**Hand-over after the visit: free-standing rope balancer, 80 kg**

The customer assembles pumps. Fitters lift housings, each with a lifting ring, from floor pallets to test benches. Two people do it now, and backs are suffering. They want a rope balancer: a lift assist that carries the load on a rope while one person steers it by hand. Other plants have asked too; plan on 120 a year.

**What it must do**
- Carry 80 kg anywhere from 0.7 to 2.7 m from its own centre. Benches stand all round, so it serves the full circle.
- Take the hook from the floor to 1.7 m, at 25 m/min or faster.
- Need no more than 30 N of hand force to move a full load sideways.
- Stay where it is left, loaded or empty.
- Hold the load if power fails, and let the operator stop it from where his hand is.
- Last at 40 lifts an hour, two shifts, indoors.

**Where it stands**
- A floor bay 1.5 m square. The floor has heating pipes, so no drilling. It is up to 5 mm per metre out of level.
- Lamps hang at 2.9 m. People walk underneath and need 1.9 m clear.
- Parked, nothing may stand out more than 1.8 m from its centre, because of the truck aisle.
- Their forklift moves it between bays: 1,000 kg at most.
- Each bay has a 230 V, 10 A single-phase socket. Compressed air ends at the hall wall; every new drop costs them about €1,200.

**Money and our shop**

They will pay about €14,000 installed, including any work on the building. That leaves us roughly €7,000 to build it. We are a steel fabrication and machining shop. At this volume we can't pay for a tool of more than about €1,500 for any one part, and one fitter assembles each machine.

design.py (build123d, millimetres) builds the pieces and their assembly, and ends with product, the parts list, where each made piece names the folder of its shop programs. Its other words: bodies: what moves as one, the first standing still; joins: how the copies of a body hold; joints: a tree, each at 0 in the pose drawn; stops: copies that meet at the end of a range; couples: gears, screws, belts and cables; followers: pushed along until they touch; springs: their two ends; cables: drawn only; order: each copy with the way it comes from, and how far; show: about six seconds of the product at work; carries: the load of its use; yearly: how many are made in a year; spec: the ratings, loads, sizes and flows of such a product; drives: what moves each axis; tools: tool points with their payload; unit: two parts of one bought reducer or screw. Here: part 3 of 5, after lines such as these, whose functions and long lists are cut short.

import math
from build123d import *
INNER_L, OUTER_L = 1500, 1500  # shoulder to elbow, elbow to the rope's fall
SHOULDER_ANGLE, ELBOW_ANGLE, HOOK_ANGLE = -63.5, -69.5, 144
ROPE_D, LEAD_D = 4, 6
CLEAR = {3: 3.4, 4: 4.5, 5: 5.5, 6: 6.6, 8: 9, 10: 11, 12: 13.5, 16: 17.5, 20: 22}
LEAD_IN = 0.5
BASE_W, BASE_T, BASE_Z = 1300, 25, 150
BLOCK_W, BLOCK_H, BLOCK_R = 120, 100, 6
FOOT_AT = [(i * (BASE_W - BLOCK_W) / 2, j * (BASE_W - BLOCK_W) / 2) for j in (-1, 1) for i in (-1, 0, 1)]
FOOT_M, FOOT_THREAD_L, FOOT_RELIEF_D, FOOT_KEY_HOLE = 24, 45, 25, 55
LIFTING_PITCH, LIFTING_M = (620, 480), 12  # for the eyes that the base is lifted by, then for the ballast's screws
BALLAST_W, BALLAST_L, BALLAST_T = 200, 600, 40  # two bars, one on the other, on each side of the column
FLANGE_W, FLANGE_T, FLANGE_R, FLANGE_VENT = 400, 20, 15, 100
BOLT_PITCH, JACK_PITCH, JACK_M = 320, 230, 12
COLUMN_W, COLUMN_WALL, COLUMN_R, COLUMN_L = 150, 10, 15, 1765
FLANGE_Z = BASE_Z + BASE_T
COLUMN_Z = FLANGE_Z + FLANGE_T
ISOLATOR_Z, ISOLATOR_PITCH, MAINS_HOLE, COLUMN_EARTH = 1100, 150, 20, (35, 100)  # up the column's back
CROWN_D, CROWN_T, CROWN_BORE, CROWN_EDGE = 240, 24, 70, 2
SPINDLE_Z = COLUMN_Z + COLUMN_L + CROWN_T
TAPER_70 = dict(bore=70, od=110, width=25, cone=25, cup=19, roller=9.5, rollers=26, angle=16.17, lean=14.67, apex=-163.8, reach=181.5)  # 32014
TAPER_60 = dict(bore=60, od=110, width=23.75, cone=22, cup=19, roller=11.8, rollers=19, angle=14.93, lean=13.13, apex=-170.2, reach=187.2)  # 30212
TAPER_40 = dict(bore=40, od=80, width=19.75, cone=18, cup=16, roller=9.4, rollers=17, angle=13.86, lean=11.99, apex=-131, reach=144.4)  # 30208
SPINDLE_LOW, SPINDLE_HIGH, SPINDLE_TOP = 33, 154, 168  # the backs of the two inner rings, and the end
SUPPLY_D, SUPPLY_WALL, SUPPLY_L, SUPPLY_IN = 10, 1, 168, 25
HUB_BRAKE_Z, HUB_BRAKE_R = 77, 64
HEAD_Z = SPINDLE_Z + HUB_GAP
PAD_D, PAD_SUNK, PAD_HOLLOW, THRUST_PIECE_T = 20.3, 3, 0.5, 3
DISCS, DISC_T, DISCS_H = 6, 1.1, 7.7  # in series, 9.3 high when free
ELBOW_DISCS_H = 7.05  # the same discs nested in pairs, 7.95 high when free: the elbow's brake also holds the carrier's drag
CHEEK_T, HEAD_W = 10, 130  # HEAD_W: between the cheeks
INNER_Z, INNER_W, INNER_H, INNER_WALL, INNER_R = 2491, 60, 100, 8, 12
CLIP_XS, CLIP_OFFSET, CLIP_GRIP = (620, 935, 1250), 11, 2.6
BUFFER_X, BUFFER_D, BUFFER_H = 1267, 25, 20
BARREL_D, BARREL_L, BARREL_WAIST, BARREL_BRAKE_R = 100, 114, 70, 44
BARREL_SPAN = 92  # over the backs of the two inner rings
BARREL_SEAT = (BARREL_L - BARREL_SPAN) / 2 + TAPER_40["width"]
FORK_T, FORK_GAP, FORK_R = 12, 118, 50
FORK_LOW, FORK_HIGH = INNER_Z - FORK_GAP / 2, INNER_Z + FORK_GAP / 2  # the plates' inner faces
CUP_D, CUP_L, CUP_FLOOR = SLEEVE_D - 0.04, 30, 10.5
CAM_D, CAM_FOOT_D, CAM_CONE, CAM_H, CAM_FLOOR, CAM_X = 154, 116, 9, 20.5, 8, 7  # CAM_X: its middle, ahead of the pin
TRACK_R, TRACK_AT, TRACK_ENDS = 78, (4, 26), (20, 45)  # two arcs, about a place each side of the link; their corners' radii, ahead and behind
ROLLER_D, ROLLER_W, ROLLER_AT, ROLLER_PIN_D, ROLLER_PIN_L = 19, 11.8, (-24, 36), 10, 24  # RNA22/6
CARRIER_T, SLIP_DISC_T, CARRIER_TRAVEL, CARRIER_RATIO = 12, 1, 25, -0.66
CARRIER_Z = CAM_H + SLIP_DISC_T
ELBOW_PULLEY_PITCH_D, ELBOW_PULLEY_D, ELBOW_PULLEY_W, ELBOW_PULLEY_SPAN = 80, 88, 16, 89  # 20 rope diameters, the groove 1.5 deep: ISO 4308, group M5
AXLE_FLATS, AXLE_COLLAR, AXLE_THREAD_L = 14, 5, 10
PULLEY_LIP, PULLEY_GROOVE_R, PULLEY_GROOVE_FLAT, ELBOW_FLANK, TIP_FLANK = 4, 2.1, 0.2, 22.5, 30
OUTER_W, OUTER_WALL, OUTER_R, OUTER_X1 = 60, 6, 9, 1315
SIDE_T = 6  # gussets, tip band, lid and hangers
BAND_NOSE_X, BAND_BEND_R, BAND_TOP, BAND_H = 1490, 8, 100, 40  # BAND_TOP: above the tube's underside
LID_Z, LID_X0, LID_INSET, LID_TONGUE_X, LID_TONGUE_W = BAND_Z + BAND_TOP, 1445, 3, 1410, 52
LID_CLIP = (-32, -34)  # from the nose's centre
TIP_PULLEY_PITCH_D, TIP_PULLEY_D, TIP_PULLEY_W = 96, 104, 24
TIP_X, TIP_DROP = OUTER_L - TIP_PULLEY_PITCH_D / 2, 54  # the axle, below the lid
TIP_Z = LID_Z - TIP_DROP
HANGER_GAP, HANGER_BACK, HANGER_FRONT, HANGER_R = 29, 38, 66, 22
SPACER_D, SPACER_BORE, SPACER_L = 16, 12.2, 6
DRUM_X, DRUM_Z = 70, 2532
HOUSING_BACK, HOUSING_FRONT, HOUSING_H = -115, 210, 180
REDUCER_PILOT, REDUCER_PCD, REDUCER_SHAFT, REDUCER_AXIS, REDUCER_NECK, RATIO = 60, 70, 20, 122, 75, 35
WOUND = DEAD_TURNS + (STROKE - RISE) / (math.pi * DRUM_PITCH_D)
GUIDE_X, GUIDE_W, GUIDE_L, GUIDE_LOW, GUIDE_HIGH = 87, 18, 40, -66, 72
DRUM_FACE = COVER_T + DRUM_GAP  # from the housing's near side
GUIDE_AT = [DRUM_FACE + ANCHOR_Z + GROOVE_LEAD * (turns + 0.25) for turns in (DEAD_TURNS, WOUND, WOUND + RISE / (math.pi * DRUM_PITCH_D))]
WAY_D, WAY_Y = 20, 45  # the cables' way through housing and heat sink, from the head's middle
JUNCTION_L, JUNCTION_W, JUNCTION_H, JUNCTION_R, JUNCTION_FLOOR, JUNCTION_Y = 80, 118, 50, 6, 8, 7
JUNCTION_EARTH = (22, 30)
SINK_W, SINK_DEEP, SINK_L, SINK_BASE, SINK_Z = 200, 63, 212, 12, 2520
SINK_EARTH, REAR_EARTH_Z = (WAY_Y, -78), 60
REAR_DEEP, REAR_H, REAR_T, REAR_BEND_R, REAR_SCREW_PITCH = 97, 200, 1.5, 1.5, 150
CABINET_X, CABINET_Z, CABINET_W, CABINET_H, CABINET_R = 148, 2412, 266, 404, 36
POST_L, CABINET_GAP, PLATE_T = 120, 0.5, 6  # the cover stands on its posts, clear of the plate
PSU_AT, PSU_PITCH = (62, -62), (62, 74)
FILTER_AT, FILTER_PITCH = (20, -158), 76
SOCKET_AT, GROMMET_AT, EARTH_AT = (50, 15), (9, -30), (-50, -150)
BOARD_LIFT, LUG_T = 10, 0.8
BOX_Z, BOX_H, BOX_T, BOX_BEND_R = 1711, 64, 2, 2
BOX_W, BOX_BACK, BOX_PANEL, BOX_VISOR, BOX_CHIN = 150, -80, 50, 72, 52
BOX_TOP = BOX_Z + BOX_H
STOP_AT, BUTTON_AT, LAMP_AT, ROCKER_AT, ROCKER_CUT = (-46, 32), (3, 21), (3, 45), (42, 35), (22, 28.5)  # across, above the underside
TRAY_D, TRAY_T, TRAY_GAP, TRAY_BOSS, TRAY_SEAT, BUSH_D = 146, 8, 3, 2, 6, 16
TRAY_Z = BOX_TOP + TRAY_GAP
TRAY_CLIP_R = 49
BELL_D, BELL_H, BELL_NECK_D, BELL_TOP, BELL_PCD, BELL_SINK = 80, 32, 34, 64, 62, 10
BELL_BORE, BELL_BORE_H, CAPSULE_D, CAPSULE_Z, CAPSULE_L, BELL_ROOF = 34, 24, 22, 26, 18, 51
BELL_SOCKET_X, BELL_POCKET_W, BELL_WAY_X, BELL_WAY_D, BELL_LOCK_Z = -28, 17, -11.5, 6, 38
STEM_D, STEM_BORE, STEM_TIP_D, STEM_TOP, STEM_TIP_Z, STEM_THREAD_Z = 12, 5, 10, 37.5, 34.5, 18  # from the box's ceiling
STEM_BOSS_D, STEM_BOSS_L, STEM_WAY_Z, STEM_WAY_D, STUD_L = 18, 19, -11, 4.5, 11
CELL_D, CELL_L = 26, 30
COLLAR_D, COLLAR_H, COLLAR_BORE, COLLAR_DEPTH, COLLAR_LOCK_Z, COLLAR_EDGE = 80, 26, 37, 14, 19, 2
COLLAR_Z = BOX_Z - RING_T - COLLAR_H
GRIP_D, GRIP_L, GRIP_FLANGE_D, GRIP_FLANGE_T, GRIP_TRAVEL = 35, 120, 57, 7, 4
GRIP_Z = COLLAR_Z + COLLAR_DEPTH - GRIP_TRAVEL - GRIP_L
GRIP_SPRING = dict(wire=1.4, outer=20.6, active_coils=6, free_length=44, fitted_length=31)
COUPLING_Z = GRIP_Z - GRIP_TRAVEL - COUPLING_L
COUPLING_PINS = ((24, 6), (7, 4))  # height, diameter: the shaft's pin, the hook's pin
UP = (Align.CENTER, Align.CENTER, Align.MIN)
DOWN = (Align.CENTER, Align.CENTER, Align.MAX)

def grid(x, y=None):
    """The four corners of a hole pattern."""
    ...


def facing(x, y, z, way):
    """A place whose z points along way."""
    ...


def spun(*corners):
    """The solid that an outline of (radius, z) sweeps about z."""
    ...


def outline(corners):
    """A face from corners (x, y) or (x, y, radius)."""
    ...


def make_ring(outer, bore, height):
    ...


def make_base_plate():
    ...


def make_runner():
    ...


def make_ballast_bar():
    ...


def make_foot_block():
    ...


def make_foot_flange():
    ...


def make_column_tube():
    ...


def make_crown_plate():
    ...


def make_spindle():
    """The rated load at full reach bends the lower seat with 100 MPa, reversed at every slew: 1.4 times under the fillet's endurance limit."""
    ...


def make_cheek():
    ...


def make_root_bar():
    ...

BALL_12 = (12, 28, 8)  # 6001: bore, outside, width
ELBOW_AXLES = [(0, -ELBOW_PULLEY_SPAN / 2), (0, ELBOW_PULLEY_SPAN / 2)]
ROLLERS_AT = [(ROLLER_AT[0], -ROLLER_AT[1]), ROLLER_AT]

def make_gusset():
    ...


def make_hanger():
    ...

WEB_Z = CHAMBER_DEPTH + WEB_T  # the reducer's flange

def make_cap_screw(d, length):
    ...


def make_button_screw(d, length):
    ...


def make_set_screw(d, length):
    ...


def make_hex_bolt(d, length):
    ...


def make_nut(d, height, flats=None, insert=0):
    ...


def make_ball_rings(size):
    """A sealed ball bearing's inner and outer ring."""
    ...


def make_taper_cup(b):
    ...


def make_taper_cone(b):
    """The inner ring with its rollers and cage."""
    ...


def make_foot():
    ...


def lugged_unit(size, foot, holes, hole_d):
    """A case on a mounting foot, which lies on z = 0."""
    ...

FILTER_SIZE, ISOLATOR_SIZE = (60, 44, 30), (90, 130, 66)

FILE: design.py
def make_mains_filter():
    return lugged_unit(FILTER_SIZE, (FILTER_PITCH + 10, 24, 3), [(s * FILTER_PITCH / 2, 0) for s in (-1, 1)], CLEAR[4])


def make_isolator():
    w, h, deep = ISOLATOR_SIZE
    with BuildPart() as box:
        add(lugged_unit(ISOLATOR_SIZE, (30, ISOLATOR_PITCH + 16, 4), [(0, s * ISOLATOR_PITCH / 2) for s in (-1, 1)], CLEAR[6]))
        with Locations((0, 0, deep)):
            Box(48, 48, 4, align=UP)
            Cylinder(16, 14, align=UP)
            Box(10, 40, 28, align=UP)
        with Locations((0, -h / 2, 40)):
            Box(30, 8, 24)  # the mains inlet
            Box(24, 30, 16, mode=Mode.SUBTRACT)
    return box.part


CONNECTOR_L, CONNECTOR_BOOT, CONNECTOR_LOCK = 67, 107, 102  # below the junction box


def make_connector_stator():
    return spun((0, JUNCTION_FLOOR), (10, JUNCTION_FLOOR), (10, 0), (21, 0), (21, -4), (14, -22), (14, -CONNECTOR_L), (7.05, -CONNECTOR_L),
                (7.05, -50), (10, -50), (10, -20), (0, -20))


def make_connector_rotor():
    socket, bore = SPINDLE_Z + SPINDLE_TOP - SUPPLY_IN + SUPPLY_L - (DRUM_Z - HOUSING_H / 2 - JUNCTION_H), SUPPLY_D / 2 + 0.05
    with BuildPart() as rotor:
        add(spun((0, -20.1), (9.9, -20.1), (9.9, -49.9), (7, -49.9), (7, -CONNECTOR_L - 0.5), (13, -CONNECTOR_L - 0.5), (10, -CONNECTOR_BOOT),
                 (bore + 2, -CONNECTOR_BOOT), (bore, 2 - CONNECTOR_BOOT), (bore, socket), (0, socket)))
        with Locations(facing(0, 0, -CONNECTOR_LOCK, (-1, 0, 0))):
            Cylinder(4 / 2, 12, align=UP, mode=Mode.SUBTRACT)
    return rotor.part


def make_sensor(d, length):
    """A barrel sensor; it looks toward -z."""
    with BuildPart() as sensor:
        Cylinder(d / 2, length, align=UP)
        chamfer(sensor.edges().filter_by(GeomType.CIRCLE), 0.4)
    return sensor.part


TERMINAL_FLOOR, TERMINAL_SLEEVE = 18, 46


def make_rope_terminal():
    return spun((0, -12), (5, -12), (5, 7), (6, 7), (6, 16), (4.8, 18), (4.8, TERMINAL_SLEEVE + 14), (ROPE_D / 2 + 0.1, TERMINAL_SLEEVE + 14), (ROPE_D / 2 + 0.1, TERMINAL_FLOOR), (0, TERMINAL_FLOOR))


def make_rope_buffer():
    return spun((4.68, 0), (6.5, 0), (6.5, 16), (4, 22), (ROPE_D / 2 + 0.2, 22), (ROPE_D / 2 + 0.2, 14), (4.68, 14))


def make_capsule_stator():
    return spun((0, CAPSULE_L), (CAPSULE_D / 2 - 0.02, CAPSULE_L), (CAPSULE_D / 2 - 0.02, 0), (4, 0), (4, 3), (7, 3), (7, CAPSULE_L - 3), (0, CAPSULE_L - 3))


def make_capsule_rotor():
    return spun((0, CAPSULE_L - 3.1), (6.9, CAPSULE_L - 3.1), (6.9, 3.1), (3.95, 3.1), (3.95, -1), (STEM_BORE / 2 + 0.04, -1), (STEM_BORE / 2 + 0.04, -8), (STEM_BORE / 2 - LEAD_IN, -9), (0, -9))


def make_load_cell():
    with BuildPart() as cell:
        Cylinder(CELL_D / 2, CELL_L, align=UP)
        Box(CELL_D, CELL_D - 4, CELL_L, align=UP, mode=Mode.INTERSECT)
        Cylinder(10 / 2, STUD_L + 2, align=UP, mode=Mode.SUBTRACT)
        with Locations((0, 0, CELL_L)):
            Cylinder(10 / 2, STUD_L + 2, align=DOWN, mode=Mode.SUBTRACT)
    return cell.part


def make_rocker_housing():
    w, h = ROCKER_CUT
    with BuildPart() as housing:
        Box(w + 3, h + 2.5, 2.2, align=UP)
        Box(w - 0.3, h - 0.3, 24, align=DOWN)
        with BuildSketch(Plane.YZ):  # snap wedges
            Polygon((h / 2 - 0.2, -BOX_T), (h / 2 + 0.5, -BOX_T - 0.2), (h / 2 - 0.2, -11), align=None)
            mirror(about=Plane.YZ)
        extrude(amount=5, both=True)
        with Locations((0, 0, -4)):
            Box(w - 1.7, h - 2.3, 7, align=UP, mode=Mode.SUBTRACT)
    return housing.part


def make_rocker():
    w, h = ROCKER_CUT[0] - 1.8, ROCKER_CUT[1] / 2 - 1.2
    with BuildPart() as rocker:
        extrude(Plane.YZ * outline([(-h, -4), (h, -4), (h, 6.5), (0, 3), (-h, 3)]), w / 2, both=True)
    return rocker.part


HOOK_SPINE = [  # x, depth below the nut, half depth and half width of the section
    (0, -15, 9, 9), (4, -23, 9, 8.5), (16, -33, 9.5, 8.5), (23, -48, 10.5, 9), (21, -68, 11, 9.5), (10, -81, 10, 9.5), (-5, -83, 9.5, 9),
    (-18, -75, 8.5, 8), (-23, -63, 7, 6.5), (-24, -54, 4.5, 4.5),
]
HOOK_NUT_H, LATCH_PIN = 6, (-17, -17)


def make_hook():
    """Its collar lies against the lock nut at z = 0."""
    spine = Edge.make_spline([Vector(x, 0, z) for x, z, _, _ in HOOK_SPINE], tangents=[Vector(0, 0, -1), Vector(0, 0, 1)])
    sections = []
    for x, z, depth, width in HOOK_SPINE:
        tangent = spine.tangent_at(spine.param_at_point((x, 0, z)))
        sections.append(Wire([Edge.make_ellipse(width, depth, Plane((x, 0, z), (0, 1, 0), tangent))]))
    with BuildPart() as hook:
        add(Solid.make_loft(sections))
        add(spun((0, 20), (5, 20), (6, 19), (6, 0), (14, 0), (14, -4), (10, -6), (10, -18), (6, -23), (0, -23)))
        with BuildSketch(Plane.XZ):  # the lug for the latch
            SlotCenterPoint((LATCH_PIN[0] / 2 - 2, LATCH_PIN[1] + 1), LATCH_PIN, 10)
        extrude(amount=3, both=True)
        with Locations(facing(LATCH_PIN[0], 0, LATCH_PIN[1], (0, 1, 0))):
            Cylinder(4.1 / 2, 6, mode=Mode.SUBTRACT)
        with Locations(Location((0, 0, HOOK_NUT_H + COUPLING_PINS[1][0]), (0, 0, -HOOK_ANGLE)) * Rot(0, 90, 0)):
            Cylinder(COUPLING_PINS[1][1] / 2, 14, mode=Mode.SUBTRACT)
    return hook.part


def make_hook_latch():
    x, z = LATCH_PIN
    with BuildPart() as latch:
        extrude(Plane.XZ * outline([(x - 8, z + 5, 4), (x - 16, z - 31, 2), (x - 13, z - 36.5), (x - 2.5, z - 36.5), (x - 1.2, z - 41), (x + 1, z - 41), (x + 9, z - 12, 3), (x + 4, z + 5, 3)]), 6, both=True)
        with Locations((x + 10, 0, z)):
            Box(32, 6.4, 22, mode=Mode.SUBTRACT)
        with Locations(facing(x, 0, z, (0, 1, 0))):
            Cylinder(4 / 2, 12)
    return latch.part


# ================================================================ catalogue units
POWER_SUPPLY_ENCLOSED_L = 99  # length
POWER_SUPPLY_ENCLOSED_W = 82  # width
POWER_SUPPLY_ENCLOSED_H = 30  # height
POWER_SUPPLY_ENCLOSED_HOLES = [[-37.0, -31.0], [-37.0, 31.0], [37.0, -31.0], [37.0, 31.0]]  # threaded holes in the base, x and y
POWER_SUPPLY_ENCLOSED_THREAD = 3  # their thread
POWER_SUPPLY_ENCLOSED_SCREW_IN = 2  # how deep a screw may enter the base
POWER_SUPPLY_ENCLOSED_ENDS = 5  # screw terminals
POWER_SUPPLY_ENCLOSED_PITCH = 9.5  # terminals, centre to centre
POWER_SUPPLY_ENCLOSED_STEP = 17  # length of the terminals' end
POWER_SUPPLY_ENCLOSED_VENTS = [8, 8]  # ventilation holes along and across
POWER_SUPPLY_ENCLOSED_VENT_X = -8.5  # middle of the ventilation holes
POWER_SUPPLY_ENCLOSED_FAN = []  # fan diameter; none if it cools by itself


def make_power_supply_enclosed_supply():
    edge = POWER_SUPPLY_ENCLOSED_L / 2 - POWER_SUPPLY_ENCLOSED_STEP  # the cover ends here, the terminals begin
    side = -POWER_SUPPLY_ENCLOSED_W / 2 + 3 + POWER_SUPPLY_ENCLOSED_ENDS * POWER_SUPPLY_ENCLOSED_PITCH / 2  # middle of the terminals
    low = Align.CENTER, Align.CENTER, Align.MIN
    with BuildPart() as supply:
        with Locations((-POWER_SUPPLY_ENCLOSED_STEP / 2, 0, 0)):
            Box(POWER_SUPPLY_ENCLOSED_L - POWER_SUPPLY_ENCLOSED_STEP, POWER_SUPPLY_ENCLOSED_W, POWER_SUPPLY_ENCLOSED_H, align=low)
        Box(POWER_SUPPLY_ENCLOSED_L, POWER_SUPPLY_ENCLOSED_W, 1.5, align=low)
        with Locations((edge + POWER_SUPPLY_ENCLOSED_STEP / 2 - 1, side, 0)):
            Box(POWER_SUPPLY_ENCLOSED_STEP - 2, POWER_SUPPLY_ENCLOSED_ENDS * POWER_SUPPLY_ENCLOSED_PITCH + 1.5, POWER_SUPPLY_ENCLOSED_H - 13, align=low)
        with Locations(*[(edge + POWER_SUPPLY_ENCLOSED_STEP / 2 - 1, side + (k - POWER_SUPPLY_ENCLOSED_ENDS / 2) * POWER_SUPPLY_ENCLOSED_PITCH, 0) for k in range(POWER_SUPPLY_ENCLOSED_ENDS + 1)]):
            Box(POWER_SUPPLY_ENCLOSED_STEP - 2, 1.5, POWER_SUPPLY_ENCLOSED_H - 5, align=low)
        with Locations(*[(edge + POWER_SUPPLY_ENCLOSED_STEP / 2, side + (k + 0.5 - POWER_SUPPLY_ENCLOSED_ENDS / 2) * POWER_SUPPLY_ENCLOSED_PITCH, POWER_SUPPLY_ENCLOSED_H - 13) for k in range(POWER_SUPPLY_ENCLOSED_ENDS)]):
            Cylinder(POWER_SUPPLY_ENCLOSED_PITCH * 0.35, 2.5, align=low)  # terminal screws
        with Locations(*[(edge + POWER_SUPPLY_ENCLOSED_STEP / 2, side + (k + 0.5 - POWER_SUPPLY_ENCLOSED_ENDS / 2) * POWER_SUPPLY_ENCLOSED_PITCH, POWER_SUPPLY_ENCLOSED_H - 10.5) for k in range(POWER_SUPPLY_ENCLOSED_ENDS)]):
            Box(POWER_SUPPLY_ENCLOSED_PITCH * 0.6, 1, 1.6, mode=Mode.SUBTRACT)
        with Locations(Location((edge, POWER_SUPPLY_ENCLOSED_W / 2 - 5, POWER_SUPPLY_ENCLOSED_H / 2), (0, 90, 0))):
            Cylinder(2.5, 4, align=low)  # trims the output voltage
        with Locations((POWER_SUPPLY_ENCLOSED_VENT_X, 0, POWER_SUPPLY_ENCLOSED_H)):
            with GridLocations(8, 8, *POWER_SUPPLY_ENCLOSED_VENTS):
                Cylinder(2.5, 2, mode=Mode.SUBTRACT)
        for fan in POWER_SUPPLY_ENCLOSED_FAN:
            with BuildSketch(Plane.XY.offset(POWER_SUPPLY_ENCLOSED_H)):
                with Locations((-POWER_SUPPLY_ENCLOSED_L / 2 + fan / 2 + 8, 0)):
                    for r in (1, 0.78, 0.56):
                        Circle(r * fan / 2)
                        Circle(r * fan / 2 - 4, mode=Mode.SUBTRACT)
                    Rectangle(fan, 3, mode=Mode.SUBTRACT)
                    Rectangle(3, fan, mode=Mode.SUBTRACT)
            extrude(amount=-1, mode=Mode.SUBTRACT)
        with Locations(*[(x, y, 0) for x, y in POWER_SUPPLY_ENCLOSED_HOLES]):
            Cylinder(POWER_SUPPLY_ENCLOSED_THREAD / 2, POWER_SUPPLY_ENCLOSED_SCREW_IN, align=low, mode=Mode.SUBTRACT)
    return supply.part


def make_power_supply_enclosed_terminal_cover():
    edge = POWER_SUPPLY_ENCLOSED_L / 2 - POWER_SUPPLY_ENCLOSED_STEP
    with BuildPart() as cover:
        with Locations((edge + 0.3, -POWER_SUPPLY_ENCLOSED_W / 2 + 3 + POWER_SUPPLY_ENCLOSED_ENDS * POWER_SUPPLY_ENCLOSED_PITCH / 2, POWER_SUPPLY_ENCLOSED_H - 0.5)):
            Box(POWER_SUPPLY_ENCLOSED_STEP - 0.3, POWER_SUPPLY_ENCLOSED_ENDS * POWER_SUPPLY_ENCLOSED_PITCH + 1.5, 1.2, align=(Align.MIN, Align.CENTER, Align.MAX))
        with Locations((POWER_SUPPLY_ENCLOSED_L / 2, -POWER_SUPPLY_ENCLOSED_W / 2 + 3 + POWER_SUPPLY_ENCLOSED_ENDS * POWER_SUPPLY_ENCLOSED_PITCH / 2, POWER_SUPPLY_ENCLOSED_H - 0.5)):
            Box(1.2, POWER_SUPPLY_ENCLOSED_ENDS * POWER_SUPPLY_ENCLOSED_PITCH + 1.5, 7, align=(Align.MAX, Align.CENTER, Align.MAX))
    return cover.part


CIRCULAR_CONNECTOR_SPOTS = [(-1.206, 2.472), (-2.684, 0.599), (-2.141, -1.725), (0.014, -2.75), (2.159, -1.704), (2.678, 0.625), (1.181, 2.484), (0, 0)]  # contacts' places, x and y
CIRCULAR_CONNECTOR_PIND = 0.8  # pin diameter of the plug
CIRCULAR_CONNECTOR_KEYS = [90]  # keyways round the insert, only indicated
CIRCULAR_CONNECTOR_RIBS = []  # ribs round the insert in place of keyways (B), only indicated
CIRCULAR_CONNECTOR_KEYW = 0.9  # width of keyway or rib, only indicated
CIRCULAR_CONNECTOR_MATE = 12  # inner thread, which takes the screw of a cable plug with pins, pitch 1 mm
CIRCULAR_CONNECTOR_CORE = 8.4  # insert diameter
CIRCULAR_CONNECTOR_DEEP = 9  # depth of the room for the plug
CIRCULAR_CONNECTOR_THREAD = 16  # thread in the panel
CIRCULAR_CONNECTOR_FACE = 4  # front end above the seat
CIRCULAR_CONNECTOR_TAIL = 15  # housing behind the seat
CIRCULAR_CONNECTOR_CUP = 4  # length of the solder ends
CIRCULAR_CONNECTOR_L = 23  # length overall
CIRCULAR_CONNECTOR_FLANGE = 20  # flange diameter
CIRCULAR_CONNECTOR_FZ = 0  # where the flange begins
CIRCULAR_CONNECTOR_FT = 4  # flange thickness
CIRCULAR_CONNECTOR_NUT = 19  # nut across flats
CIRCULAR_CONNECTOR_NZ = -5  # where the nut begins
CIRCULAR_CONNECTOR_NUTT = 3  # nut thickness


def make_circular_connector_shell():
    with BuildPart() as shell:
        with Locations((0, 0, -CIRCULAR_CONNECTOR_TAIL)):
            Cylinder(CIRCULAR_CONNECTOR_THREAD / 2, CIRCULAR_CONNECTOR_TAIL + CIRCULAR_CONNECTOR_FACE, align=(Align.CENTER, Align.CENTER, Align.MIN))
        with Locations((0, 0, CIRCULAR_CONNECTOR_FZ)):
            Cylinder(CIRCULAR_CONNECTOR_FLANGE / 2, CIRCULAR_CONNECTOR_FT, align=(Align.CENTER, Align.CENTER, Align.MIN))
        chamfer(shell.faces().sort_by(Axis.Z)[-1].edges(), 0.4)
        Cylinder(CIRCULAR_CONNECTOR_MATE / 2, 3 * CIRCULAR_CONNECTOR_L, mode=Mode.SUBTRACT)
    return shell.part


def make_circular_connector_insert():
    with BuildPart() as insert:
        with Locations((0, 0, -CIRCULAR_CONNECTOR_TAIL)):
            Cylinder(CIRCULAR_CONNECTOR_MATE / 2 - 0.03, CIRCULAR_CONNECTOR_TAIL + CIRCULAR_CONNECTOR_FACE - CIRCULAR_CONNECTOR_DEEP, align=(Align.CENTER, Align.CENTER, Align.MIN))
            Cylinder(CIRCULAR_CONNECTOR_CORE / 2, CIRCULAR_CONNECTOR_TAIL + CIRCULAR_CONNECTOR_FACE - 0.5, align=(Align.CENTER, Align.CENTER, Align.MIN))
        for turn in CIRCULAR_CONNECTOR_KEYS:  # keyways of the coding
            with Locations(Location((0, 0, CIRCULAR_CONNECTOR_FACE), (0, 0, turn)) * Location((CIRCULAR_CONNECTOR_CORE / 2, 0, 0))):
                Box(0.7, CIRCULAR_CONNECTOR_KEYW, 2 * CIRCULAR_CONNECTOR_DEEP, mode=Mode.SUBTRACT)
        for turn in CIRCULAR_CONNECTOR_RIBS:  # coding B has a rib instead, so that no A plug enters
            with Locations(Location((0, 0, CIRCULAR_CONNECTOR_FACE - 0.5 - CIRCULAR_CONNECTOR_DEEP / 2), (0, 0, turn)) * Location((CIRCULAR_CONNECTOR_CORE / 2, 0, 0))):
                Box(1.2, CIRCULAR_CONNECTOR_KEYW, CIRCULAR_CONNECTOR_DEEP)
        with Locations(*CIRCULAR_CONNECTOR_SPOTS):
            Cylinder(CIRCULAR_CONNECTOR_PIND / 2 + 0.23, 3 * CIRCULAR_CONNECTOR_L, mode=Mode.SUBTRACT)
    return insert.part

def make_circular_connector_contacts():
    with BuildPart() as contacts:
        with BuildSketch(Plane.XY.offset(-CIRCULAR_CONNECTOR_TAIL - CIRCULAR_CONNECTOR_CUP)):
            with Locations(*CIRCULAR_CONNECTOR_SPOTS):
                Circle(CIRCULAR_CONNECTOR_PIND / 2 + 0.2)
        extrude(amount=CIRCULAR_CONNECTOR_L - 0.8)
        for z, depth in ((CIRCULAR_CONNECTOR_FACE - 0.8, -CIRCULAR_CONNECTOR_DEEP), (-CIRCULAR_CONNECTOR_TAIL - CIRCULAR_CONNECTOR_CUP, CIRCULAR_CONNECTOR_CUP - 0.8)):  # for the plug's pins, and for the solder
            with BuildSketch(Plane.XY.offset(z)):
                with Locations(*CIRCULAR_CONNECTOR_SPOTS):
                    Circle(CIRCULAR_CONNECTOR_PIND / 2 + 0.02)
            extrude(amount=depth, mode=Mode.SUBTRACT)
    return contacts.part


def make_circular_connector_nut():
    with BuildPart() as nut:
        with BuildSketch(Plane.XY.offset(CIRCULAR_CONNECTOR_NZ)):
            RegularPolygon(CIRCULAR_CONNECTOR_NUT / 2, 6, major_radius=False)
            Circle(CIRCULAR_CONNECTOR_THREAD / 2 + 0.04, mode=Mode.SUBTRACT)
        extrude(amount=CIRCULAR_CONNECTOR_NUTT)
    return nut.part


CIRCULAR_CONNECTOR_PLUG_SPOTS = [(-1.206, 2.472), (-2.684, 0.599), (-2.141, -1.725), (0.014, -2.75), (2.159, -1.704), (2.678, 0.625), (1.181, 2.484), (0, 0)]  # pins' places, x and y
CIRCULAR_CONNECTOR_PLUG_PIND = 0.8  # pin diameter
CIRCULAR_CONNECTOR_PLUG_THREAD = 12  # ring's outside thread, pitch 1 mm; a plug with pins screws into its socket
CIRCULAR_CONNECTOR_PLUG_REACH = 8.5  # thread length
CIRCULAR_CONNECTOR_PLUG_RINGD = 20  # grip diameter of the ring
CIRCULAR_CONNECTOR_PLUG_RINGL = 14  # ring length
CIRCULAR_CONNECTOR_PLUG_CUPD = 10  # diameter of the cup round the pins
CIRCULAR_CONNECTOR_PLUG_CORE = 8.7  # bore of the cup
CIRCULAR_CONNECTOR_PLUG_BODY = 19  # body diameter
CIRCULAR_CONNECTOR_PLUG_TURN = 26  # from the front end to the bend
CIRCULAR_CONNECTOR_PLUG_ARM = 29  # from the bend to the cable's end
CIRCULAR_CONNECTOR_PLUG_CABLE = 6.5  # thickest cable


def make_circular_connector_plug_body(bend=0):
    arm = Location((0, 0, CIRCULAR_CONNECTOR_PLUG_TURN), (0, bend, 0))
    with BuildPart() as body:
        with Locations((0, 0, 0.4)):
            Cylinder(CIRCULAR_CONNECTOR_PLUG_CUPD / 2, CIRCULAR_CONNECTOR_PLUG_RINGL + 1, align=(Align.CENTER, Align.CENTER, Align.MIN))
        with Locations((0, 0, CIRCULAR_CONNECTOR_PLUG_RINGL + 0.1)):
            Cylinder(CIRCULAR_CONNECTOR_PLUG_BODY / 2, CIRCULAR_CONNECTOR_PLUG_TURN - CIRCULAR_CONNECTOR_PLUG_RINGL - 0.1, align=(Align.CENTER, Align.CENTER, Align.MIN))
        with Locations((0, 0, CIRCULAR_CONNECTOR_PLUG_TURN)):
            Sphere(CIRCULAR_CONNECTOR_PLUG_BODY / 2)  # the elbow, hidden in a straight plug
        with BuildSketch(Plane(arm)):
            Circle(CIRCULAR_CONNECTOR_PLUG_BODY / 2)
        extrude(amount=CIRCULAR_CONNECTOR_PLUG_ARM - 10)
        with BuildSketch(Plane(arm * Location((0, 0, CIRCULAR_CONNECTOR_PLUG_ARM - 10)))):
            Circle(CIRCULAR_CONNECTOR_PLUG_BODY / 2 - 0.8)
            with PolarLocations(CIRCULAR_CONNECTOR_PLUG_BODY / 2 - 0.8, 12):  # the gland nut's grip
                Circle(0.7, mode=Mode.SUBTRACT)
        extrude(amount=10)
        with BuildSketch(Plane(arm * Location((0, 0, CIRCULAR_CONNECTOR_PLUG_ARM)))):
            Circle(CIRCULAR_CONNECTOR_PLUG_CABLE / 2)
        extrude(amount=-12, mode=Mode.SUBTRACT)
        with BuildSketch():
            Circle(CIRCULAR_CONNECTOR_PLUG_CORE / 2)
        extrude(amount=CIRCULAR_CONNECTOR_PLUG_REACH + 0.5, mode=Mode.SUBTRACT)
        with Locations((0, CIRCULAR_CONNECTOR_PLUG_CORE / 2, 0.4)):  # the key
            Box(0.7, 0.5, CIRCULAR_CONNECTOR_PLUG_REACH + 0.5, align=(Align.CENTER, Align.CENTER, Align.MIN))
        with Locations(*CIRCULAR_CONNECTOR_PLUG_SPOTS):
            Cylinder(CIRCULAR_CONNECTOR_PLUG_PIND / 2 + 0.03, 2 * CIRCULAR_CONNECTOR_PLUG_RINGL, mode=Mode.SUBTRACT)
    return body.part


def make_circular_connector_plug_ring():
    with BuildPart() as ring:
        Cylinder(CIRCULAR_CONNECTOR_PLUG_THREAD / 2, CIRCULAR_CONNECTOR_PLUG_RINGL, align=(Align.CENTER, Align.CENTER, Align.MIN))
        chamfer(ring.faces().sort_by(Axis.Z)[0].edges(), 0.4)
        with BuildSketch(Plane.XY.offset(CIRCULAR_CONNECTOR_PLUG_REACH)):
            Circle(CIRCULAR_CONNECTOR_PLUG_RINGD / 2)
            with PolarLocations(CIRCULAR_CONNECTOR_PLUG_RINGD / 2, 24):
                Rectangle(0.7, 0.7, mode=Mode.SUBTRACT)
        extrude(amount=CIRCULAR_CONNECTOR_PLUG_RINGL - CIRCULAR_CONNECTOR_PLUG_REACH)
        Cylinder(CIRCULAR_CONNECTOR_PLUG_CUPD / 2 + 0.1, 3 * CIRCULAR_CONNECTOR_PLUG_RINGL, mode=Mode.SUBTRACT)
    return ring.part


def make_circular_connector_plug_pins():
    with BuildPart() as pins:
        with BuildSketch(Plane.XY.offset(1.5)):
            with Locations(*CIRCULAR_CONNECTOR_PLUG_SPOTS):
                Circle(CIRCULAR_CONNECTOR_PLUG_PIND / 2)
        extrude(amount=CIRCULAR_CONNECTOR_PLUG_RINGL - 1.5)
        chamfer(pins.faces().group_by(Axis.Z)[0].edges(), 0.2 * CIRCULAR_CONNECTOR_PLUG_PIND)
    return pins.part


HOLE_PLUG_HOLE = 20  # hole in the panel
HOLE_PLUG_HEAD = 24  # head diameter
HOLE_PLUG_TALL = 1.5  # head height above the panel
HOLE_PLUG_CROWN = 0.3  # how much of that is domed
HOLE_PLUG_DEEP = 8.7  # depth behind the panel's front
HOLE_PLUG_PANEL_MIN = 0.8  # thinnest panel
HOLE_PLUG_PANEL_MAX = 3.2  # thickest panel
HOLE_PLUG_WALL = 1.2  # finger thickness
HOLE_PLUG_FINGERS = 6  # fingers


def make_hole_plug_plug():
    ball = (HOLE_PLUG_HEAD ** 2 / 4 + HOLE_PLUG_CROWN ** 2) / (2 * HOLE_PLUG_CROWN)
    shank, barb = HOLE_PLUG_HOLE / 2 - 0.05, HOLE_PLUG_HOLE / 2 + 0.2 + HOLE_PLUG_HOLE * 0.01
    with BuildPart() as plug:
        with Locations((0, 0, HOLE_PLUG_TALL / 2)):
            Cylinder(HOLE_PLUG_HEAD / 2, HOLE_PLUG_TALL)
        with Locations((0, 0, HOLE_PLUG_TALL - ball)):
            Sphere(ball, mode=Mode.INTERSECT)  # the head's crown
        with Locations((0, 0, -HOLE_PLUG_DEEP / 2)):
            Cylinder(shank - 0.5, HOLE_PLUG_DEEP)
        with Locations((0, 0, -HOLE_PLUG_PANEL_MIN / 4)):
            Cylinder(shank, HOLE_PLUG_PANEL_MIN / 2)
        with Locations((0, 0, -(HOLE_PLUG_PANEL_MIN / 2 + HOLE_PLUG_PANEL_MAX + 0.6) / 2)):
            Cone(barb, shank, HOLE_PLUG_PANEL_MAX + 0.6 - HOLE_PLUG_PANEL_MIN / 2)  # long ramp: wedges behind thin and thick panels
        with Locations((0, 0, -(HOLE_PLUG_PANEL_MAX + 0.6 + HOLE_PLUG_DEEP) / 2)):
            Cone(shank - 0.5, barb, HOLE_PLUG_DEEP - HOLE_PLUG_PANEL_MAX - 0.6)
        with Locations((0, 0, -HOLE_PLUG_DEEP / 2)):
            Cylinder(shank - HOLE_PLUG_WALL, HOLE_PLUG_DEEP, mode=Mode.SUBTRACT)
        with Locations((0, 0, -HOLE_PLUG_DEEP / 2 - 0.4)):
            with PolarLocations(HOLE_PLUG_HOLE / 2, HOLE_PLUG_FINGERS):
                Box(HOLE_PLUG_HOLE * 0.5, 0.8 + HOLE_PLUG_HOLE * 0.06, HOLE_PLUG_DEEP - 0.8, mode=Mode.SUBTRACT)  # slots between the fingers
    return plug.part


EMERGENCY_STOP_D = 22  # threaded body in the hole
EMERGENCY_STOP_COLLAR = 29.5  # collar diameter
EMERGENCY_STOP_COLLAR_H = 11  # collar height
EMERGENCY_STOP_HEAD = 40  # mushroom head diameter
EMERGENCY_STOP_HEAD_H = 19  # head height
EMERGENCY_STOP_RISE = 39  # head's top above the panel, without a key
EMERGENCY_STOP_TRAVEL = 5  # travel to the latch
EMERGENCY_STOP_KEY_D = 0  # lock barrel in the head, 0 for twist release
EMERGENCY_STOP_PANEL = 2  # panel thickness that it is drawn for
EMERGENCY_STOP_MAX_PANEL = 5  # thickest panel
EMERGENCY_STOP_NUT = 29  # fixing ring diameter
EMERGENCY_STOP_NUT_H = 6  # fixing ring height
EMERGENCY_STOP_DEEP = 47  # depth behind the panel's front, without solder tabs
EMERGENCY_STOP_BLOCK_W = 10  # width of one contact block
EMERGENCY_STOP_BLOCK_L = 38  # length of the contact blocks
EMERGENCY_STOP_BLOCKS = 2  # contact blocks side by side
EMERGENCY_STOP_SCREW = 5.5  # head of a terminal screw, turned from behind (0: solder tabs)
EMERGENCY_STOP_TERM_W = 0  # solder tab's width (0: screw terminals)
EMERGENCY_STOP_TERM_T = 0  # solder tab's thickness
EMERGENCY_STOP_TERM_L = 0  # solder tab's length


def make_emergency_stop_body():
    with BuildPart() as body:
        Cylinder(EMERGENCY_STOP_COLLAR / 2, EMERGENCY_STOP_COLLAR_H, align=(Align.CENTER, Align.CENTER, Align.MIN))
        fillet(body.edges().group_by(Axis.Z)[-1], 1.2)
        Cylinder(EMERGENCY_STOP_D / 2, EMERGENCY_STOP_MAX_PANEL + EMERGENCY_STOP_NUT_H + 2, rotation=(180, 0, 0), align=(Align.CENTER, Align.CENTER, Align.MIN))
        with Locations((0, 0, EMERGENCY_STOP_COLLAR_H)):
            Cylinder(0.41 * EMERGENCY_STOP_D + 0.15, 2 * EMERGENCY_STOP_TRAVEL + 2, mode=Mode.SUBTRACT)  # the head's stem slides here
    return body.part


def make_emergency_stop_head():
    with BuildPart() as head:
        with Locations((0, 0, EMERGENCY_STOP_RISE - EMERGENCY_STOP_HEAD_H / 2)):
            Cylinder(EMERGENCY_STOP_HEAD / 2, EMERGENCY_STOP_HEAD_H)
        fillet(head.edges().group_by(Axis.Z)[-1], 0.5 * EMERGENCY_STOP_HEAD_H)
        fillet(head.edges().group_by(Axis.Z)[0], 1.5)
        with Locations((0, 0, EMERGENCY_STOP_COLLAR_H - 0.8)):
            Cylinder(0.41 * EMERGENCY_STOP_D, EMERGENCY_STOP_RISE - EMERGENCY_STOP_COLLAR_H - 2, align=(Align.CENTER, Align.CENTER, Align.MIN))
        if EMERGENCY_STOP_KEY_D:
            with Locations((0, 0, EMERGENCY_STOP_RISE - 1)):
                Cylinder(EMERGENCY_STOP_KEY_D / 2, 5, align=(Align.CENTER, Align.CENTER, Align.MIN))
            with Locations((0, 0, EMERGENCY_STOP_RISE + 4)):
                Box(2, 0.55 * EMERGENCY_STOP_KEY_D, 6, mode=Mode.SUBTRACT)  # keyway
        else:
            with BuildSketch(Plane.XY.offset(EMERGENCY_STOP_RISE)):  # arrows that show the way to turn
                for a in (0, 120, 240):
                    SlotArc(CenterArc((0, 0), 0.19 * EMERGENCY_STOP_HEAD, a, 60), 0.035 * EMERGENCY_STOP_HEAD)
                    with Locations(Location((0.19 * EMERGENCY_STOP_HEAD * math.cos(math.radians(a)), 0.19 * EMERGENCY_STOP_HEAD * math.sin(math.radians(a)), 0), (0, 0, a + 30))):
                        RegularPolygon(0.07 * EMERGENCY_STOP_HEAD, 3)
            extrude(amount=-0.7, mode=Mode.SUBTRACT)
    return head.part


def make_emergency_stop_nut():
    with BuildPart() as nut:
        with Locations((0, 0, -EMERGENCY_STOP_PANEL - EMERGENCY_STOP_NUT_H / 2)):
            Cylinder(EMERGENCY_STOP_NUT / 2, EMERGENCY_STOP_NUT_H)
            with PolarLocations(EMERGENCY_STOP_NUT / 2, 12):
                Cylinder(0.05 * EMERGENCY_STOP_NUT, EMERGENCY_STOP_NUT_H, mode=Mode.SUBTRACT)
            Cylinder(EMERGENCY_STOP_D / 2, EMERGENCY_STOP_NUT_H, mode=Mode.SUBTRACT)
    return nut.part


def make_emergency_stop_contacts():
    top = -EMERGENCY_STOP_MAX_PANEL - EMERGENCY_STOP_NUT_H - 2
    with BuildPart() as contacts:
        with Locations((0, 0, top - 3)):
            Box(EMERGENCY_STOP_COLLAR, EMERGENCY_STOP_COLLAR, 6)  # coupling on the body's end
        fillet(contacts.edges().filter_by(Axis.Z), 2)
        with Locations((0, 0, (top - 6 - EMERGENCY_STOP_DEEP) / 2)):
            with GridLocations(EMERGENCY_STOP_BLOCK_W, 0, EMERGENCY_STOP_BLOCKS, 1):
                Box(EMERGENCY_STOP_BLOCK_W - 0.3, EMERGENCY_STOP_BLOCK_L, EMERGENCY_STOP_DEEP + top - 6)
        if EMERGENCY_STOP_SCREW:
            with GridLocations(EMERGENCY_STOP_BLOCK_W, EMERGENCY_STOP_BLOCK_L, EMERGENCY_STOP_BLOCKS, 2):
                with Locations((0, 0, 8 - EMERGENCY_STOP_DEEP)):
                    Box(4.5, 12, 4.5, mode=Mode.SUBTRACT)  # the wire goes in at the block's end
            with GridLocations(EMERGENCY_STOP_BLOCK_W, EMERGENCY_STOP_BLOCK_L - 10, EMERGENCY_STOP_BLOCKS, 2):
                with Locations((0, 0, -EMERGENCY_STOP_DEEP)):
                    Cylinder(EMERGENCY_STOP_SCREW / 2 + 0.5, 6, mode=Mode.SUBTRACT)
                with Locations((0, 0, 2.2 - EMERGENCY_STOP_DEEP)):
                    Cylinder(EMERGENCY_STOP_SCREW / 2, 2.4)  # terminal screw, sunk
                with Locations((0, 0, 1 - EMERGENCY_STOP_DEEP)):
                    Box(EMERGENCY_STOP_SCREW, 1, 1.6, mode=Mode.SUBTRACT)
        else:
            with Locations((0, 0, -EMERGENCY_STOP_DEEP - EMERGENCY_STOP_TERM_L / 2)):
                with GridLocations(EMERGENCY_STOP_BLOCK_W, EMERGENCY_STOP_BLOCK_L - 1.6 * EMERGENCY_STOP_TERM_W, EMERGENCY_STOP_BLOCKS, 2):
                    Box(EMERGENCY_STOP_TERM_W, EMERGENCY_STOP_TERM_T, EMERGENCY_STOP_TERM_L)
    return contacts.part


PANEL_PUSH_BUTTON_BARREL = 16  # barrel thread, major diameter
PANEL_PUSH_BUTTON_HEAD = 18  # head diameter
PANEL_PUSH_BUTTON_HEAD_H = 2  # head height
PANEL_PUSH_BUTTON_BUTTON = 12  # button diameter
PANEL_PUSH_BUTTON_RAISE = 0.3  # how far the button stands above the head
PANEL_PUSH_BUTTON_TRAVEL = 2.5  # button travel
PANEL_PUSH_BUTTON_THREAD_L = 15  # threaded length behind the panel's front
PANEL_PUSH_BUTTON_DEPTH = 26  # depth behind the panel's front, without the tabs
PANEL_PUSH_BUTTON_TABS = [[-4.0, 0], [0, 0], [4.0, 0]]  # tabs' places, x and y
PANEL_PUSH_BUTTON_TAB_L = 7  # tab length
PANEL_PUSH_BUTTON_NUT = 18  # nut across flats
PANEL_PUSH_BUTTON_PANEL = 2  # panel thickness for which the nut is drawn
PANEL_PUSH_BUTTON_RING = []  # diameter of the light ring, on lit sizes


def make_panel_push_button_body():
    with BuildPart() as body:
        with Locations((0, 0, PANEL_PUSH_BUTTON_HEAD_H / 2)):
            Cylinder(PANEL_PUSH_BUTTON_HEAD / 2, PANEL_PUSH_BUTTON_HEAD_H)
        chamfer(body.edges().sort_by(Axis.Z)[-1], 0.8)
        with Locations((0, 0, -PANEL_PUSH_BUTTON_THREAD_L / 2)):
            Cylinder(PANEL_PUSH_BUTTON_BARREL / 2, PANEL_PUSH_BUTTON_THREAD_L)
        with Locations((0, 0, -PANEL_PUSH_BUTTON_DEPTH / 2)):
            Cylinder(PANEL_PUSH_BUTTON_BARREL / 2 - 1, PANEL_PUSH_BUTTON_DEPTH)  # plastic switch block
        with Locations(*[(x, y, -PANEL_PUSH_BUTTON_DEPTH - PANEL_PUSH_BUTTON_TAB_L / 2) for x, y in PANEL_PUSH_BUTTON_TABS]):
            Box(0.5, 2.2 if PANEL_PUSH_BUTTON_BARREL < 14 else 2.8, PANEL_PUSH_BUTTON_TAB_L)
        with Locations(*[Location((x, y, -PANEL_PUSH_BUTTON_DEPTH - PANEL_PUSH_BUTTON_TAB_L + 2), (0, 90, 0)) for x, y in PANEL_PUSH_BUTTON_TABS]):
            Cylinder(0.6, 1, mode=Mode.SUBTRACT)
        for ring in PANEL_PUSH_BUTTON_RING:  # light ring round the button
            with Locations((0, 0, PANEL_PUSH_BUTTON_HEAD_H)):
                Cylinder(ring / 2, 0.5, mode=Mode.SUBTRACT)
        with Locations((0, 0, PANEL_PUSH_BUTTON_HEAD_H - 2.6 - PANEL_PUSH_BUTTON_TRAVEL)):
            Cylinder(PANEL_PUSH_BUTTON_BUTTON / 2 + 0.1, 9, align=(Align.CENTER, Align.CENTER, Align.MIN), mode=Mode.SUBTRACT)
    return body.part


def make_panel_push_button_button():
    with BuildPart() as button:
        with Locations((0, 0, PANEL_PUSH_BUTTON_HEAD_H - 2.5)):
            Cylinder(PANEL_PUSH_BUTTON_BUTTON / 2, 2.5 + PANEL_PUSH_BUTTON_RAISE, align=(Align.CENTER, Align.CENTER, Align.MIN))
        fillet(button.edges().sort_by(Axis.Z)[-1], 0.25)
    return button.part


def make_panel_push_button_nut():
    with BuildPart() as nut:
        with BuildSketch(Plane.XY.offset(-PANEL_PUSH_BUTTON_PANEL)):
            RegularPolygon(PANEL_PUSH_BUTTON_NUT / 2, 6, major_radius=False)
            Circle(PANEL_PUSH_BUTTON_BARREL / 2 + 0.04, mode=Mode.SUBTRACT)
        extrude(amount=-3)
    return nut.part


PILOT_LAMP_D = 8  # barrel's thread
PILOT_LAMP_HEAD = 10  # bezel diameter
PILOT_LAMP_HEADH = 1.5  # bezel height
PILOT_LAMP_LENS = 5  # lens diameter
PILOT_LAMP_DOME = 1  # lens stands above the bezel by
PILOT_LAMP_BARREL = 18  # barrel length behind the bezel
PILOT_LAMP_AF = 10  # nut across flats
PILOT_LAMP_NUT = 2  # nut thickness
PILOT_LAMP_PANEL = 2  # panel thickness that the nut is drawn for
PILOT_LAMP_WIRE = 1.3  # lead diameter, over the insulation


def make_pilot_lamp_bezel():
    with BuildPart() as bezel:
        Cylinder(PILOT_LAMP_HEAD / 2, PILOT_LAMP_HEADH, align=(Align.CENTER, Align.CENTER, Align.MIN))
        chamfer(bezel.edges().group_by(Axis.Z)[-1], 0.35 * PILOT_LAMP_HEADH)
        Cylinder(PILOT_LAMP_D / 2, PILOT_LAMP_BARREL, align=(Align.CENTER, Align.CENTER, Align.MAX))
        chamfer(bezel.edges().group_by(Axis.Z)[0], 0.4)
        with Locations((0, 0, PILOT_LAMP_HEADH)):
            Cylinder(PILOT_LAMP_LENS / 2, PILOT_LAMP_HEADH + 2, align=(Align.CENTER, Align.CENTER, Align.MAX), mode=Mode.SUBTRACT)
    return bezel.part


def make_pilot_lamp_lens():
    with BuildPart() as lens:
        with Locations((0, 0, -2)):
            Cylinder(PILOT_LAMP_LENS / 2 - 0.03, PILOT_LAMP_HEADH + PILOT_LAMP_DOME + 2, align=(Align.CENTER, Align.CENTER, Align.MIN))
        fillet(lens.edges().group_by(Axis.Z)[-1], 0.95 * PILOT_LAMP_DOME)
    return lens.part


def make_pilot_lamp_nut():
    with BuildPart() as nut:
        with BuildSketch(Plane.XY.offset(-PILOT_LAMP_PANEL - PILOT_LAMP_NUT)):
            RegularPolygon(PILOT_LAMP_AF / 2, 6, major_radius=False)
            Circle(PILOT_LAMP_D / 2 + 0.03, mode=Mode.SUBTRACT)
        extrude(amount=PILOT_LAMP_NUT)
    return nut.part


def make_pilot_lamp_leads():
    with BuildPart() as leads:
        with Locations((-PILOT_LAMP_D / 5, 0, -PILOT_LAMP_BARREL), (PILOT_LAMP_D / 5, 0, -PILOT_LAMP_BARREL)):
            Cylinder(PILOT_LAMP_WIRE / 2, 15, align=(Align.CENTER, Align.CENTER, Align.MAX))
    return leads.part


INTERNAL_CIRCLIP_T = 1.2  # ring thickness
INTERNAL_CIRCLIP_LUG = 4.8  # height of the lugs, across the ring
INTERNAL_CIRCLIP_B = 2.9  # ring's width opposite the gap
INTERNAL_CIRCLIP_HOLE = 2  # plier holes
INTERNAL_CIRCLIP_GROOVE = 29.4  # groove diameter
INTERNAL_CIRCLIP_GAP = 5.4  # gap between the lugs, fitted


def make_internal_circlip_ring():
    outer = INTERNAL_CIRCLIP_GROOVE / 2  # it presses on the groove's floor
    reach, across = outer - INTERNAL_CIRCLIP_LUG + INTERNAL_CIRCLIP_HOLE, INTERNAL_CIRCLIP_GAP / 2 + INTERNAL_CIRCLIP_HOLE  # a plier hole from the middle of the ring, and of the gap
    turn = math.asin(across / reach)
    with BuildPart() as ring:
        with BuildSketch() as flat:
            Circle(outer + INTERNAL_CIRCLIP_B)
            with Locations((0, -0.2 * INTERNAL_CIRCLIP_B)):
                Circle(outer - 0.8 * INTERNAL_CIRCLIP_B, mode=Mode.SUBTRACT)  # off centre: the ring thins towards its lugs
            with Locations(Location((0, 0, 0), (0, 0, math.degrees(turn)))):
                with Locations((-INTERNAL_CIRCLIP_GAP / 4, -outer)):
                    Rectangle(2 * INTERNAL_CIRCLIP_HOLE + INTERNAL_CIRCLIP_GAP / 2, 2 * INTERNAL_CIRCLIP_LUG)
            mirror(about=Plane.YZ)
            Circle(outer, mode=Mode.INTERSECT)
            Rectangle(INTERNAL_CIRCLIP_GAP, 2 * outer, align=(Align.CENTER, Align.MAX), mode=Mode.SUBTRACT)
            fillet(flat.vertices(), 0.2 * INTERNAL_CIRCLIP_B)
            with Locations(*[(side * across, -reach * math.cos(turn)) for side in (-1, 1)]):
                Circle(INTERNAL_CIRCLIP_HOLE / 2, mode=Mode.SUBTRACT)  # for the pliers
        extrude(amount=INTERNAL_CIRCLIP_T)
    return ring.part


# ================================================================ where the links stand
WORLD = Location()
HEAD = Rot(0, 0, SHOULDER_ANGLE)  # x along the inner link
OUTER = HEAD * Pos(INNER_L, 0) * Rot(0, 0, ELBOW_ANGLE)  # x along the outer link
HANDLE = OUTER * Pos(OUTER_L, 0)  # on the rope's fall
FLIP, UPRIGHT, SIDEWAYS = Rot(180, 0, 0), Rot(90, 0, 0), Rot(-90, 0, 0)
WINCH = HEAD * Pos(DRUM_X, -HEAD_W / 2, DRUM_Z) * SIDEWAYS
DRUM_TURN = Rot(0, 0, -90 - 360 * WOUND)  # the rope leaves at the top
DRUM = WINCH * Pos(0, 0, DRUM_FACE) * DRUM_TURN
REDUCER = WINCH * Pos(0, 0, WEB_Z)
INPUT = REDUCER * Pos(0, 0, REDUCER_AXIS) * SIDEWAYS
MOTOR = INPUT * Pos(0, 0, REDUCER_NECK)
GUIDE = WINCH * Pos(GUIDE_X, 0, GUIDE_AT[1])
PLATE_Y = HEAD_W / 2 + CHEEK_T + PLATE_T
CABINET = HEAD * Pos(CABINET_X, PLATE_Y, CABINET_Z) * SIDEWAYS
SINK_X = DRUM_X + HOUSING_BACK - SINK_DEEP
SINK = HEAD * Pos(SINK_X, 0, SINK_Z) * Plane.YZ.location
JUNCTION = HEAD * Pos(0, 0, DRUM_Z - HOUSING_H / 2 - JUNCTION_H)
ISOLATOR = Pos(0, COLUMN_W / 2, COLUMN_Z + ISOLATOR_Z) * UPRIGHT * Rot(0, 180, 0)
BRAKES = [HEAD * Pos(-HUB_BRAKE_R, 0, HEAD_Z + HUB_BRAKE_Z) * Rot(0, -90, 0), HEAD * Pos(INNER_L + BARREL_BRAKE_R, 0, INNER_Z) * Rot(0, 90, 0)]
THRUST_PIECES = [place * Pos(0, 0, height - PAD_SUNK) for place, height in zip(BRAKES, (DISCS_H, ELBOW_DISCS_H))]
SHOULDER_BEARINGS = [Pos(0, 0, SPINDLE_Z + SPINDLE_LOW + TAPER_70["width"]) * FLIP, Pos(0, 0, SPINDLE_Z + SPINDLE_HIGH - TAPER_60["width"])]
ELBOW_BEARINGS = [OUTER * Pos(0, 0, INNER_Z) * turn * Pos(0, 0, BARREL_L / 2 - BARREL_SEAT) for turn in (FLIP, WORLD)]
PIN = OUTER * Pos(0, 0, FORK_HIGH + FORK_T)
CUP = OUTER * Pos(0, 0, INNER_Z - BARREL_SPAN / 2 - CUP_L)
TIP = OUTER * Pos(TIP_X, 0, TIP_Z) * SIDEWAYS
_reach, _height = INNER_L - BUFFER_X - BUFFER_D / 2 + 0.3, INNER_W / 2 + BUFFER_H - 0.3  # the buffer's rim, from the elbow
FOLD = 180 - math.degrees(math.atan2(_height, _reach) + math.asin((OUTER_W / 2 + SIDE_T) / math.hypot(_reach, _height)))
CARRIER_TURN = CARRIER_RATIO * ELBOW_ANGLE
_centre = Vector(TRACK_AT).rotate(Axis.Z, -CARRIER_TURN)  # of the right roller's track, as the carrier sees it
CARRIER_SHIFT = _centre.Y + ROLLER_AT[1] - math.sqrt((TRACK_R - ROLLER_D / 2) ** 2 - (ROLLER_AT[0] - _centre.X) ** 2)
SLIDER = PIN * Pos(0, 0, CARRIER_Z) * Rot(0, 0, CARRIER_TURN)
CARRIER = SLIDER * Pos(0, CARRIER_SHIFT)
ROLLERS = [CARRIER * Pos(x, y, (CAM_FLOOR + CAM_H - ROLLER_W) / 2 - CARRIER_Z) for x, y in ROLLERS_AT]
ELBOW_AXLE_SEATS = [CARRIER * Pos(x, y, CARRIER_T) for x, y in ELBOW_AXLES]
PULLEY_COVER_Z = AXLE_COLLAR + BALL_12[2] + SPACER_L  # above the carrier
PULLEYS = [*[place * Pos(0, 0, AXLE_COLLAR + BALL_12[2] / 2) for place in ELBOW_AXLE_SEATS], TIP]  # their middles
TIP_AXLE = TIP * FLIP * Pos(0, 0, -HANGER_GAP / 2 - SIDE_T)
SPACERS = [*[place * Pos(0, 0, BALL_12[2] / 2) for place in PULLEYS[:2]], *[TIP * turn * Pos(0, 0, BALL_12[2]) for turn in (FLIP, WORLD)]]
PULLEY_FEET = [place * Pos(0, 0, -width / 2) for place, width in zip(PULLEYS, (ELBOW_PULLEY_W, ELBOW_PULLEY_W, TIP_PULLEY_W))]
PULLEY_BEARINGS = [*[place * Pos(0, 0, PULLEY_LIP) for place in PULLEY_FEET], TIP]
BELL = HANDLE * Pos(0, 0, TRAY_Z + TRAY_T)
THRUST = HANDLE * Pos(0, 0, TRAY_Z + TRAY_SEAT)
GRIP_SPRING_ENDS = [(z, z + GRIP_SPRING["fitted_length"]) for z in (GRIP_Z - GRIP_TRAVEL, COLLAR_Z + COLLAR_DEPTH - GRIP_SPRING["fitted_length"])]
HOOK = HANDLE * Pos(0, 0, COUPLING_Z - HOOK_NUT_H) * Rot(0, 0, HOOK_ANGLE)
CLIPS = [
    *[HEAD * Pos(x, 0, INNER_Z - INNER_H / 2) * Rot(0, 0, 90) * FLIP for x in CLIP_XS],
    OUTER * Pos(BAND_NOSE_X + LID_CLIP[0], LID_CLIP[1] - CLIP_OFFSET, LID_Z) * Rot(0, 0, 90) * FLIP,
    BELL * Pos(TRAY_CLIP_R + CLIP_OFFSET, 0) * Rot(0, 0, 180),
]
SOCKETS = [CABINET * Pos(SOCKET_AT[0], -SOCKET_AT[1], -PLATE_T) * FLIP, BELL * Pos(BELL_SOCKET_X, 0, BELL_H) * Rot(0, 0, 90)]  # the handle lead's two ends
PLUGS = [place * Pos(0, 0, CIRCULAR_CONNECTOR_FACE - CIRCULAR_CONNECTOR_PLUG_REACH) for place in SOCKETS]
EARTH_POINTS = [  # cabinet plate, junction box, heat sink, column, rear box
    CABINET * Pos(EARTH_AT[0], -EARTH_AT[1]), JUNCTION * Pos(*JUNCTION_EARTH, JUNCTION_FLOOR) * Rot(0, 0, -90), SINK * Pos(*SINK_EARTH) * Rot(0, 180, 0),
    ISOLATOR * Pos(-COLUMN_EARTH[0], COLUMN_EARTH[1]) * Rot(0, 0, -90), SINK * Pos(WAY_Y, REAR_T - REAR_H / 2, REAR_EARTH_Z - REAR_DEEP) * SIDEWAYS * Rot(0, 0, 180),
]
EARTH_SCREWS = [*[place * Pos(0, 0, LUG_T) for place in EARTH_POINTS[:-1]], EARTH_POINTS[-1] * Pos(0, 0, -REAR_T) * FLIP]
SUPPLY = CABINET * Pos(PSU_AT[0], -PSU_AT[1]) * Rot(0, 0, -90)


def in_cabinet(spot, lift=0):
    return CABINET * Pos(spot[0], -spot[1], lift)


def on_sink(x, y, lift=0):
    return SINK * Pos(x, y, -lift) * Rot(0, 180, 0)


def on_panel(spot, lift=0):
    return HANDLE * Pos(BOX_PANEL + lift, spot[0], BOX_Z + spot[1]) * Plane.YZ.location


def through_cheek(side, x, z, lift=0):
    return HEAD * facing(x, side * (HEAD_W / 2 + CHEEK_T + lift), z, (0, side, 0))


if __name__ == "__main__":
    foot_block, foot, cheek, root_bar, gusset, hanger = make_foot_block(), make_foot(), make_cheek(), make_root_bar(), make_gusset(), make_hanger()
    elbow_cup, elbow_cone = make_taper_cup(TAPER_40), make_taper_cone(TAPER_40)
    inner_12, outer_12 = make_ball_rings(BALL_12)
    button_3x5, button_4x8, button_5x10, cap_8x30 = make_button_screw(3, 5), make_button_screw(4, 8), make_button_screw(5, 10), make_cap_screw(8, 30)
    floor, ceiling = BOX_Z + BOX_T, BOX_TOP - BOX_T
    assembly = Compound(children=[
        Pos(0, 0, BASE_Z) * make_base_plate(),  # Base plate-1
        *[Pos(x, y, BASE_Z - BLOCK_H) * Rot(0, 0, 180 * ((y > 0) == (x == 0))) * foot_block for x, y in FOOT_AT],  # Foot block
        *[Pos(x, 0, BASE_Z - BLOCK_H) * make_runner() for x, _ in FOOT_AT[:3]],  # Runner
        *[Pos(x, y) * foot for x, y in FOOT_AT],  # Levelling foot
        *[Pos(x, y, BASE_Z - BLOCK_H - 12) * make_nut(FOOT_M, 12) for x, y in FOOT_AT],  # Foot nut
        Pos(0, 0, FLANGE_Z) * make_foot_flange(),  # Foot flange-1
        Pos(0, 0, COLUMN_Z) * make_column_tube(),  # Column tube-1
        Pos(0, 0, SPINDLE_Z - CROWN_T) * make_crown_plate(),  # Crown plate-1
        *[Pos(x, y, COLUMN_Z) * make_ring(37, 21, 3) for x, y in grid(BOLT_PITCH)],  # Column washer
        *[Pos(x, y, COLUMN_Z + 3) * make_hex_bolt(20, 45) for x, y in grid(BOLT_PITCH)],  # Column bolt
        *[Pos(x, y, COLUMN_Z) * make_set_screw(JACK_M, FLANGE_T) for x, y in grid(JACK_PITCH, BOLT_PITCH)],  # Jack screw
        *[Pos(s * LIFTING_PITCH[0] / 2, 0, FLANGE_Z + layer * BALLAST_T) * make_ballast_bar() for layer in (0, 1) for s in (-1, 1)],  # Ballast bar
        *[Pos(x, y, FLANGE_Z + 2 * BALLAST_T) * make_hex_bolt(LIFTING_M, 100) for x, y in grid(*LIFTING_PITCH)],  # Ballast screw
        ISOLATOR * make_isolator(),  # Isolator-1
        *[ISOLATOR * Pos(0, s * ISOLATOR_PITCH / 2, 4) * make_button_screw(6, 12) for s in (-1, 1)],  # Isolator screw

        Pos(0, 0, SPINDLE_Z) * make_spindle(),  # Spindle-1
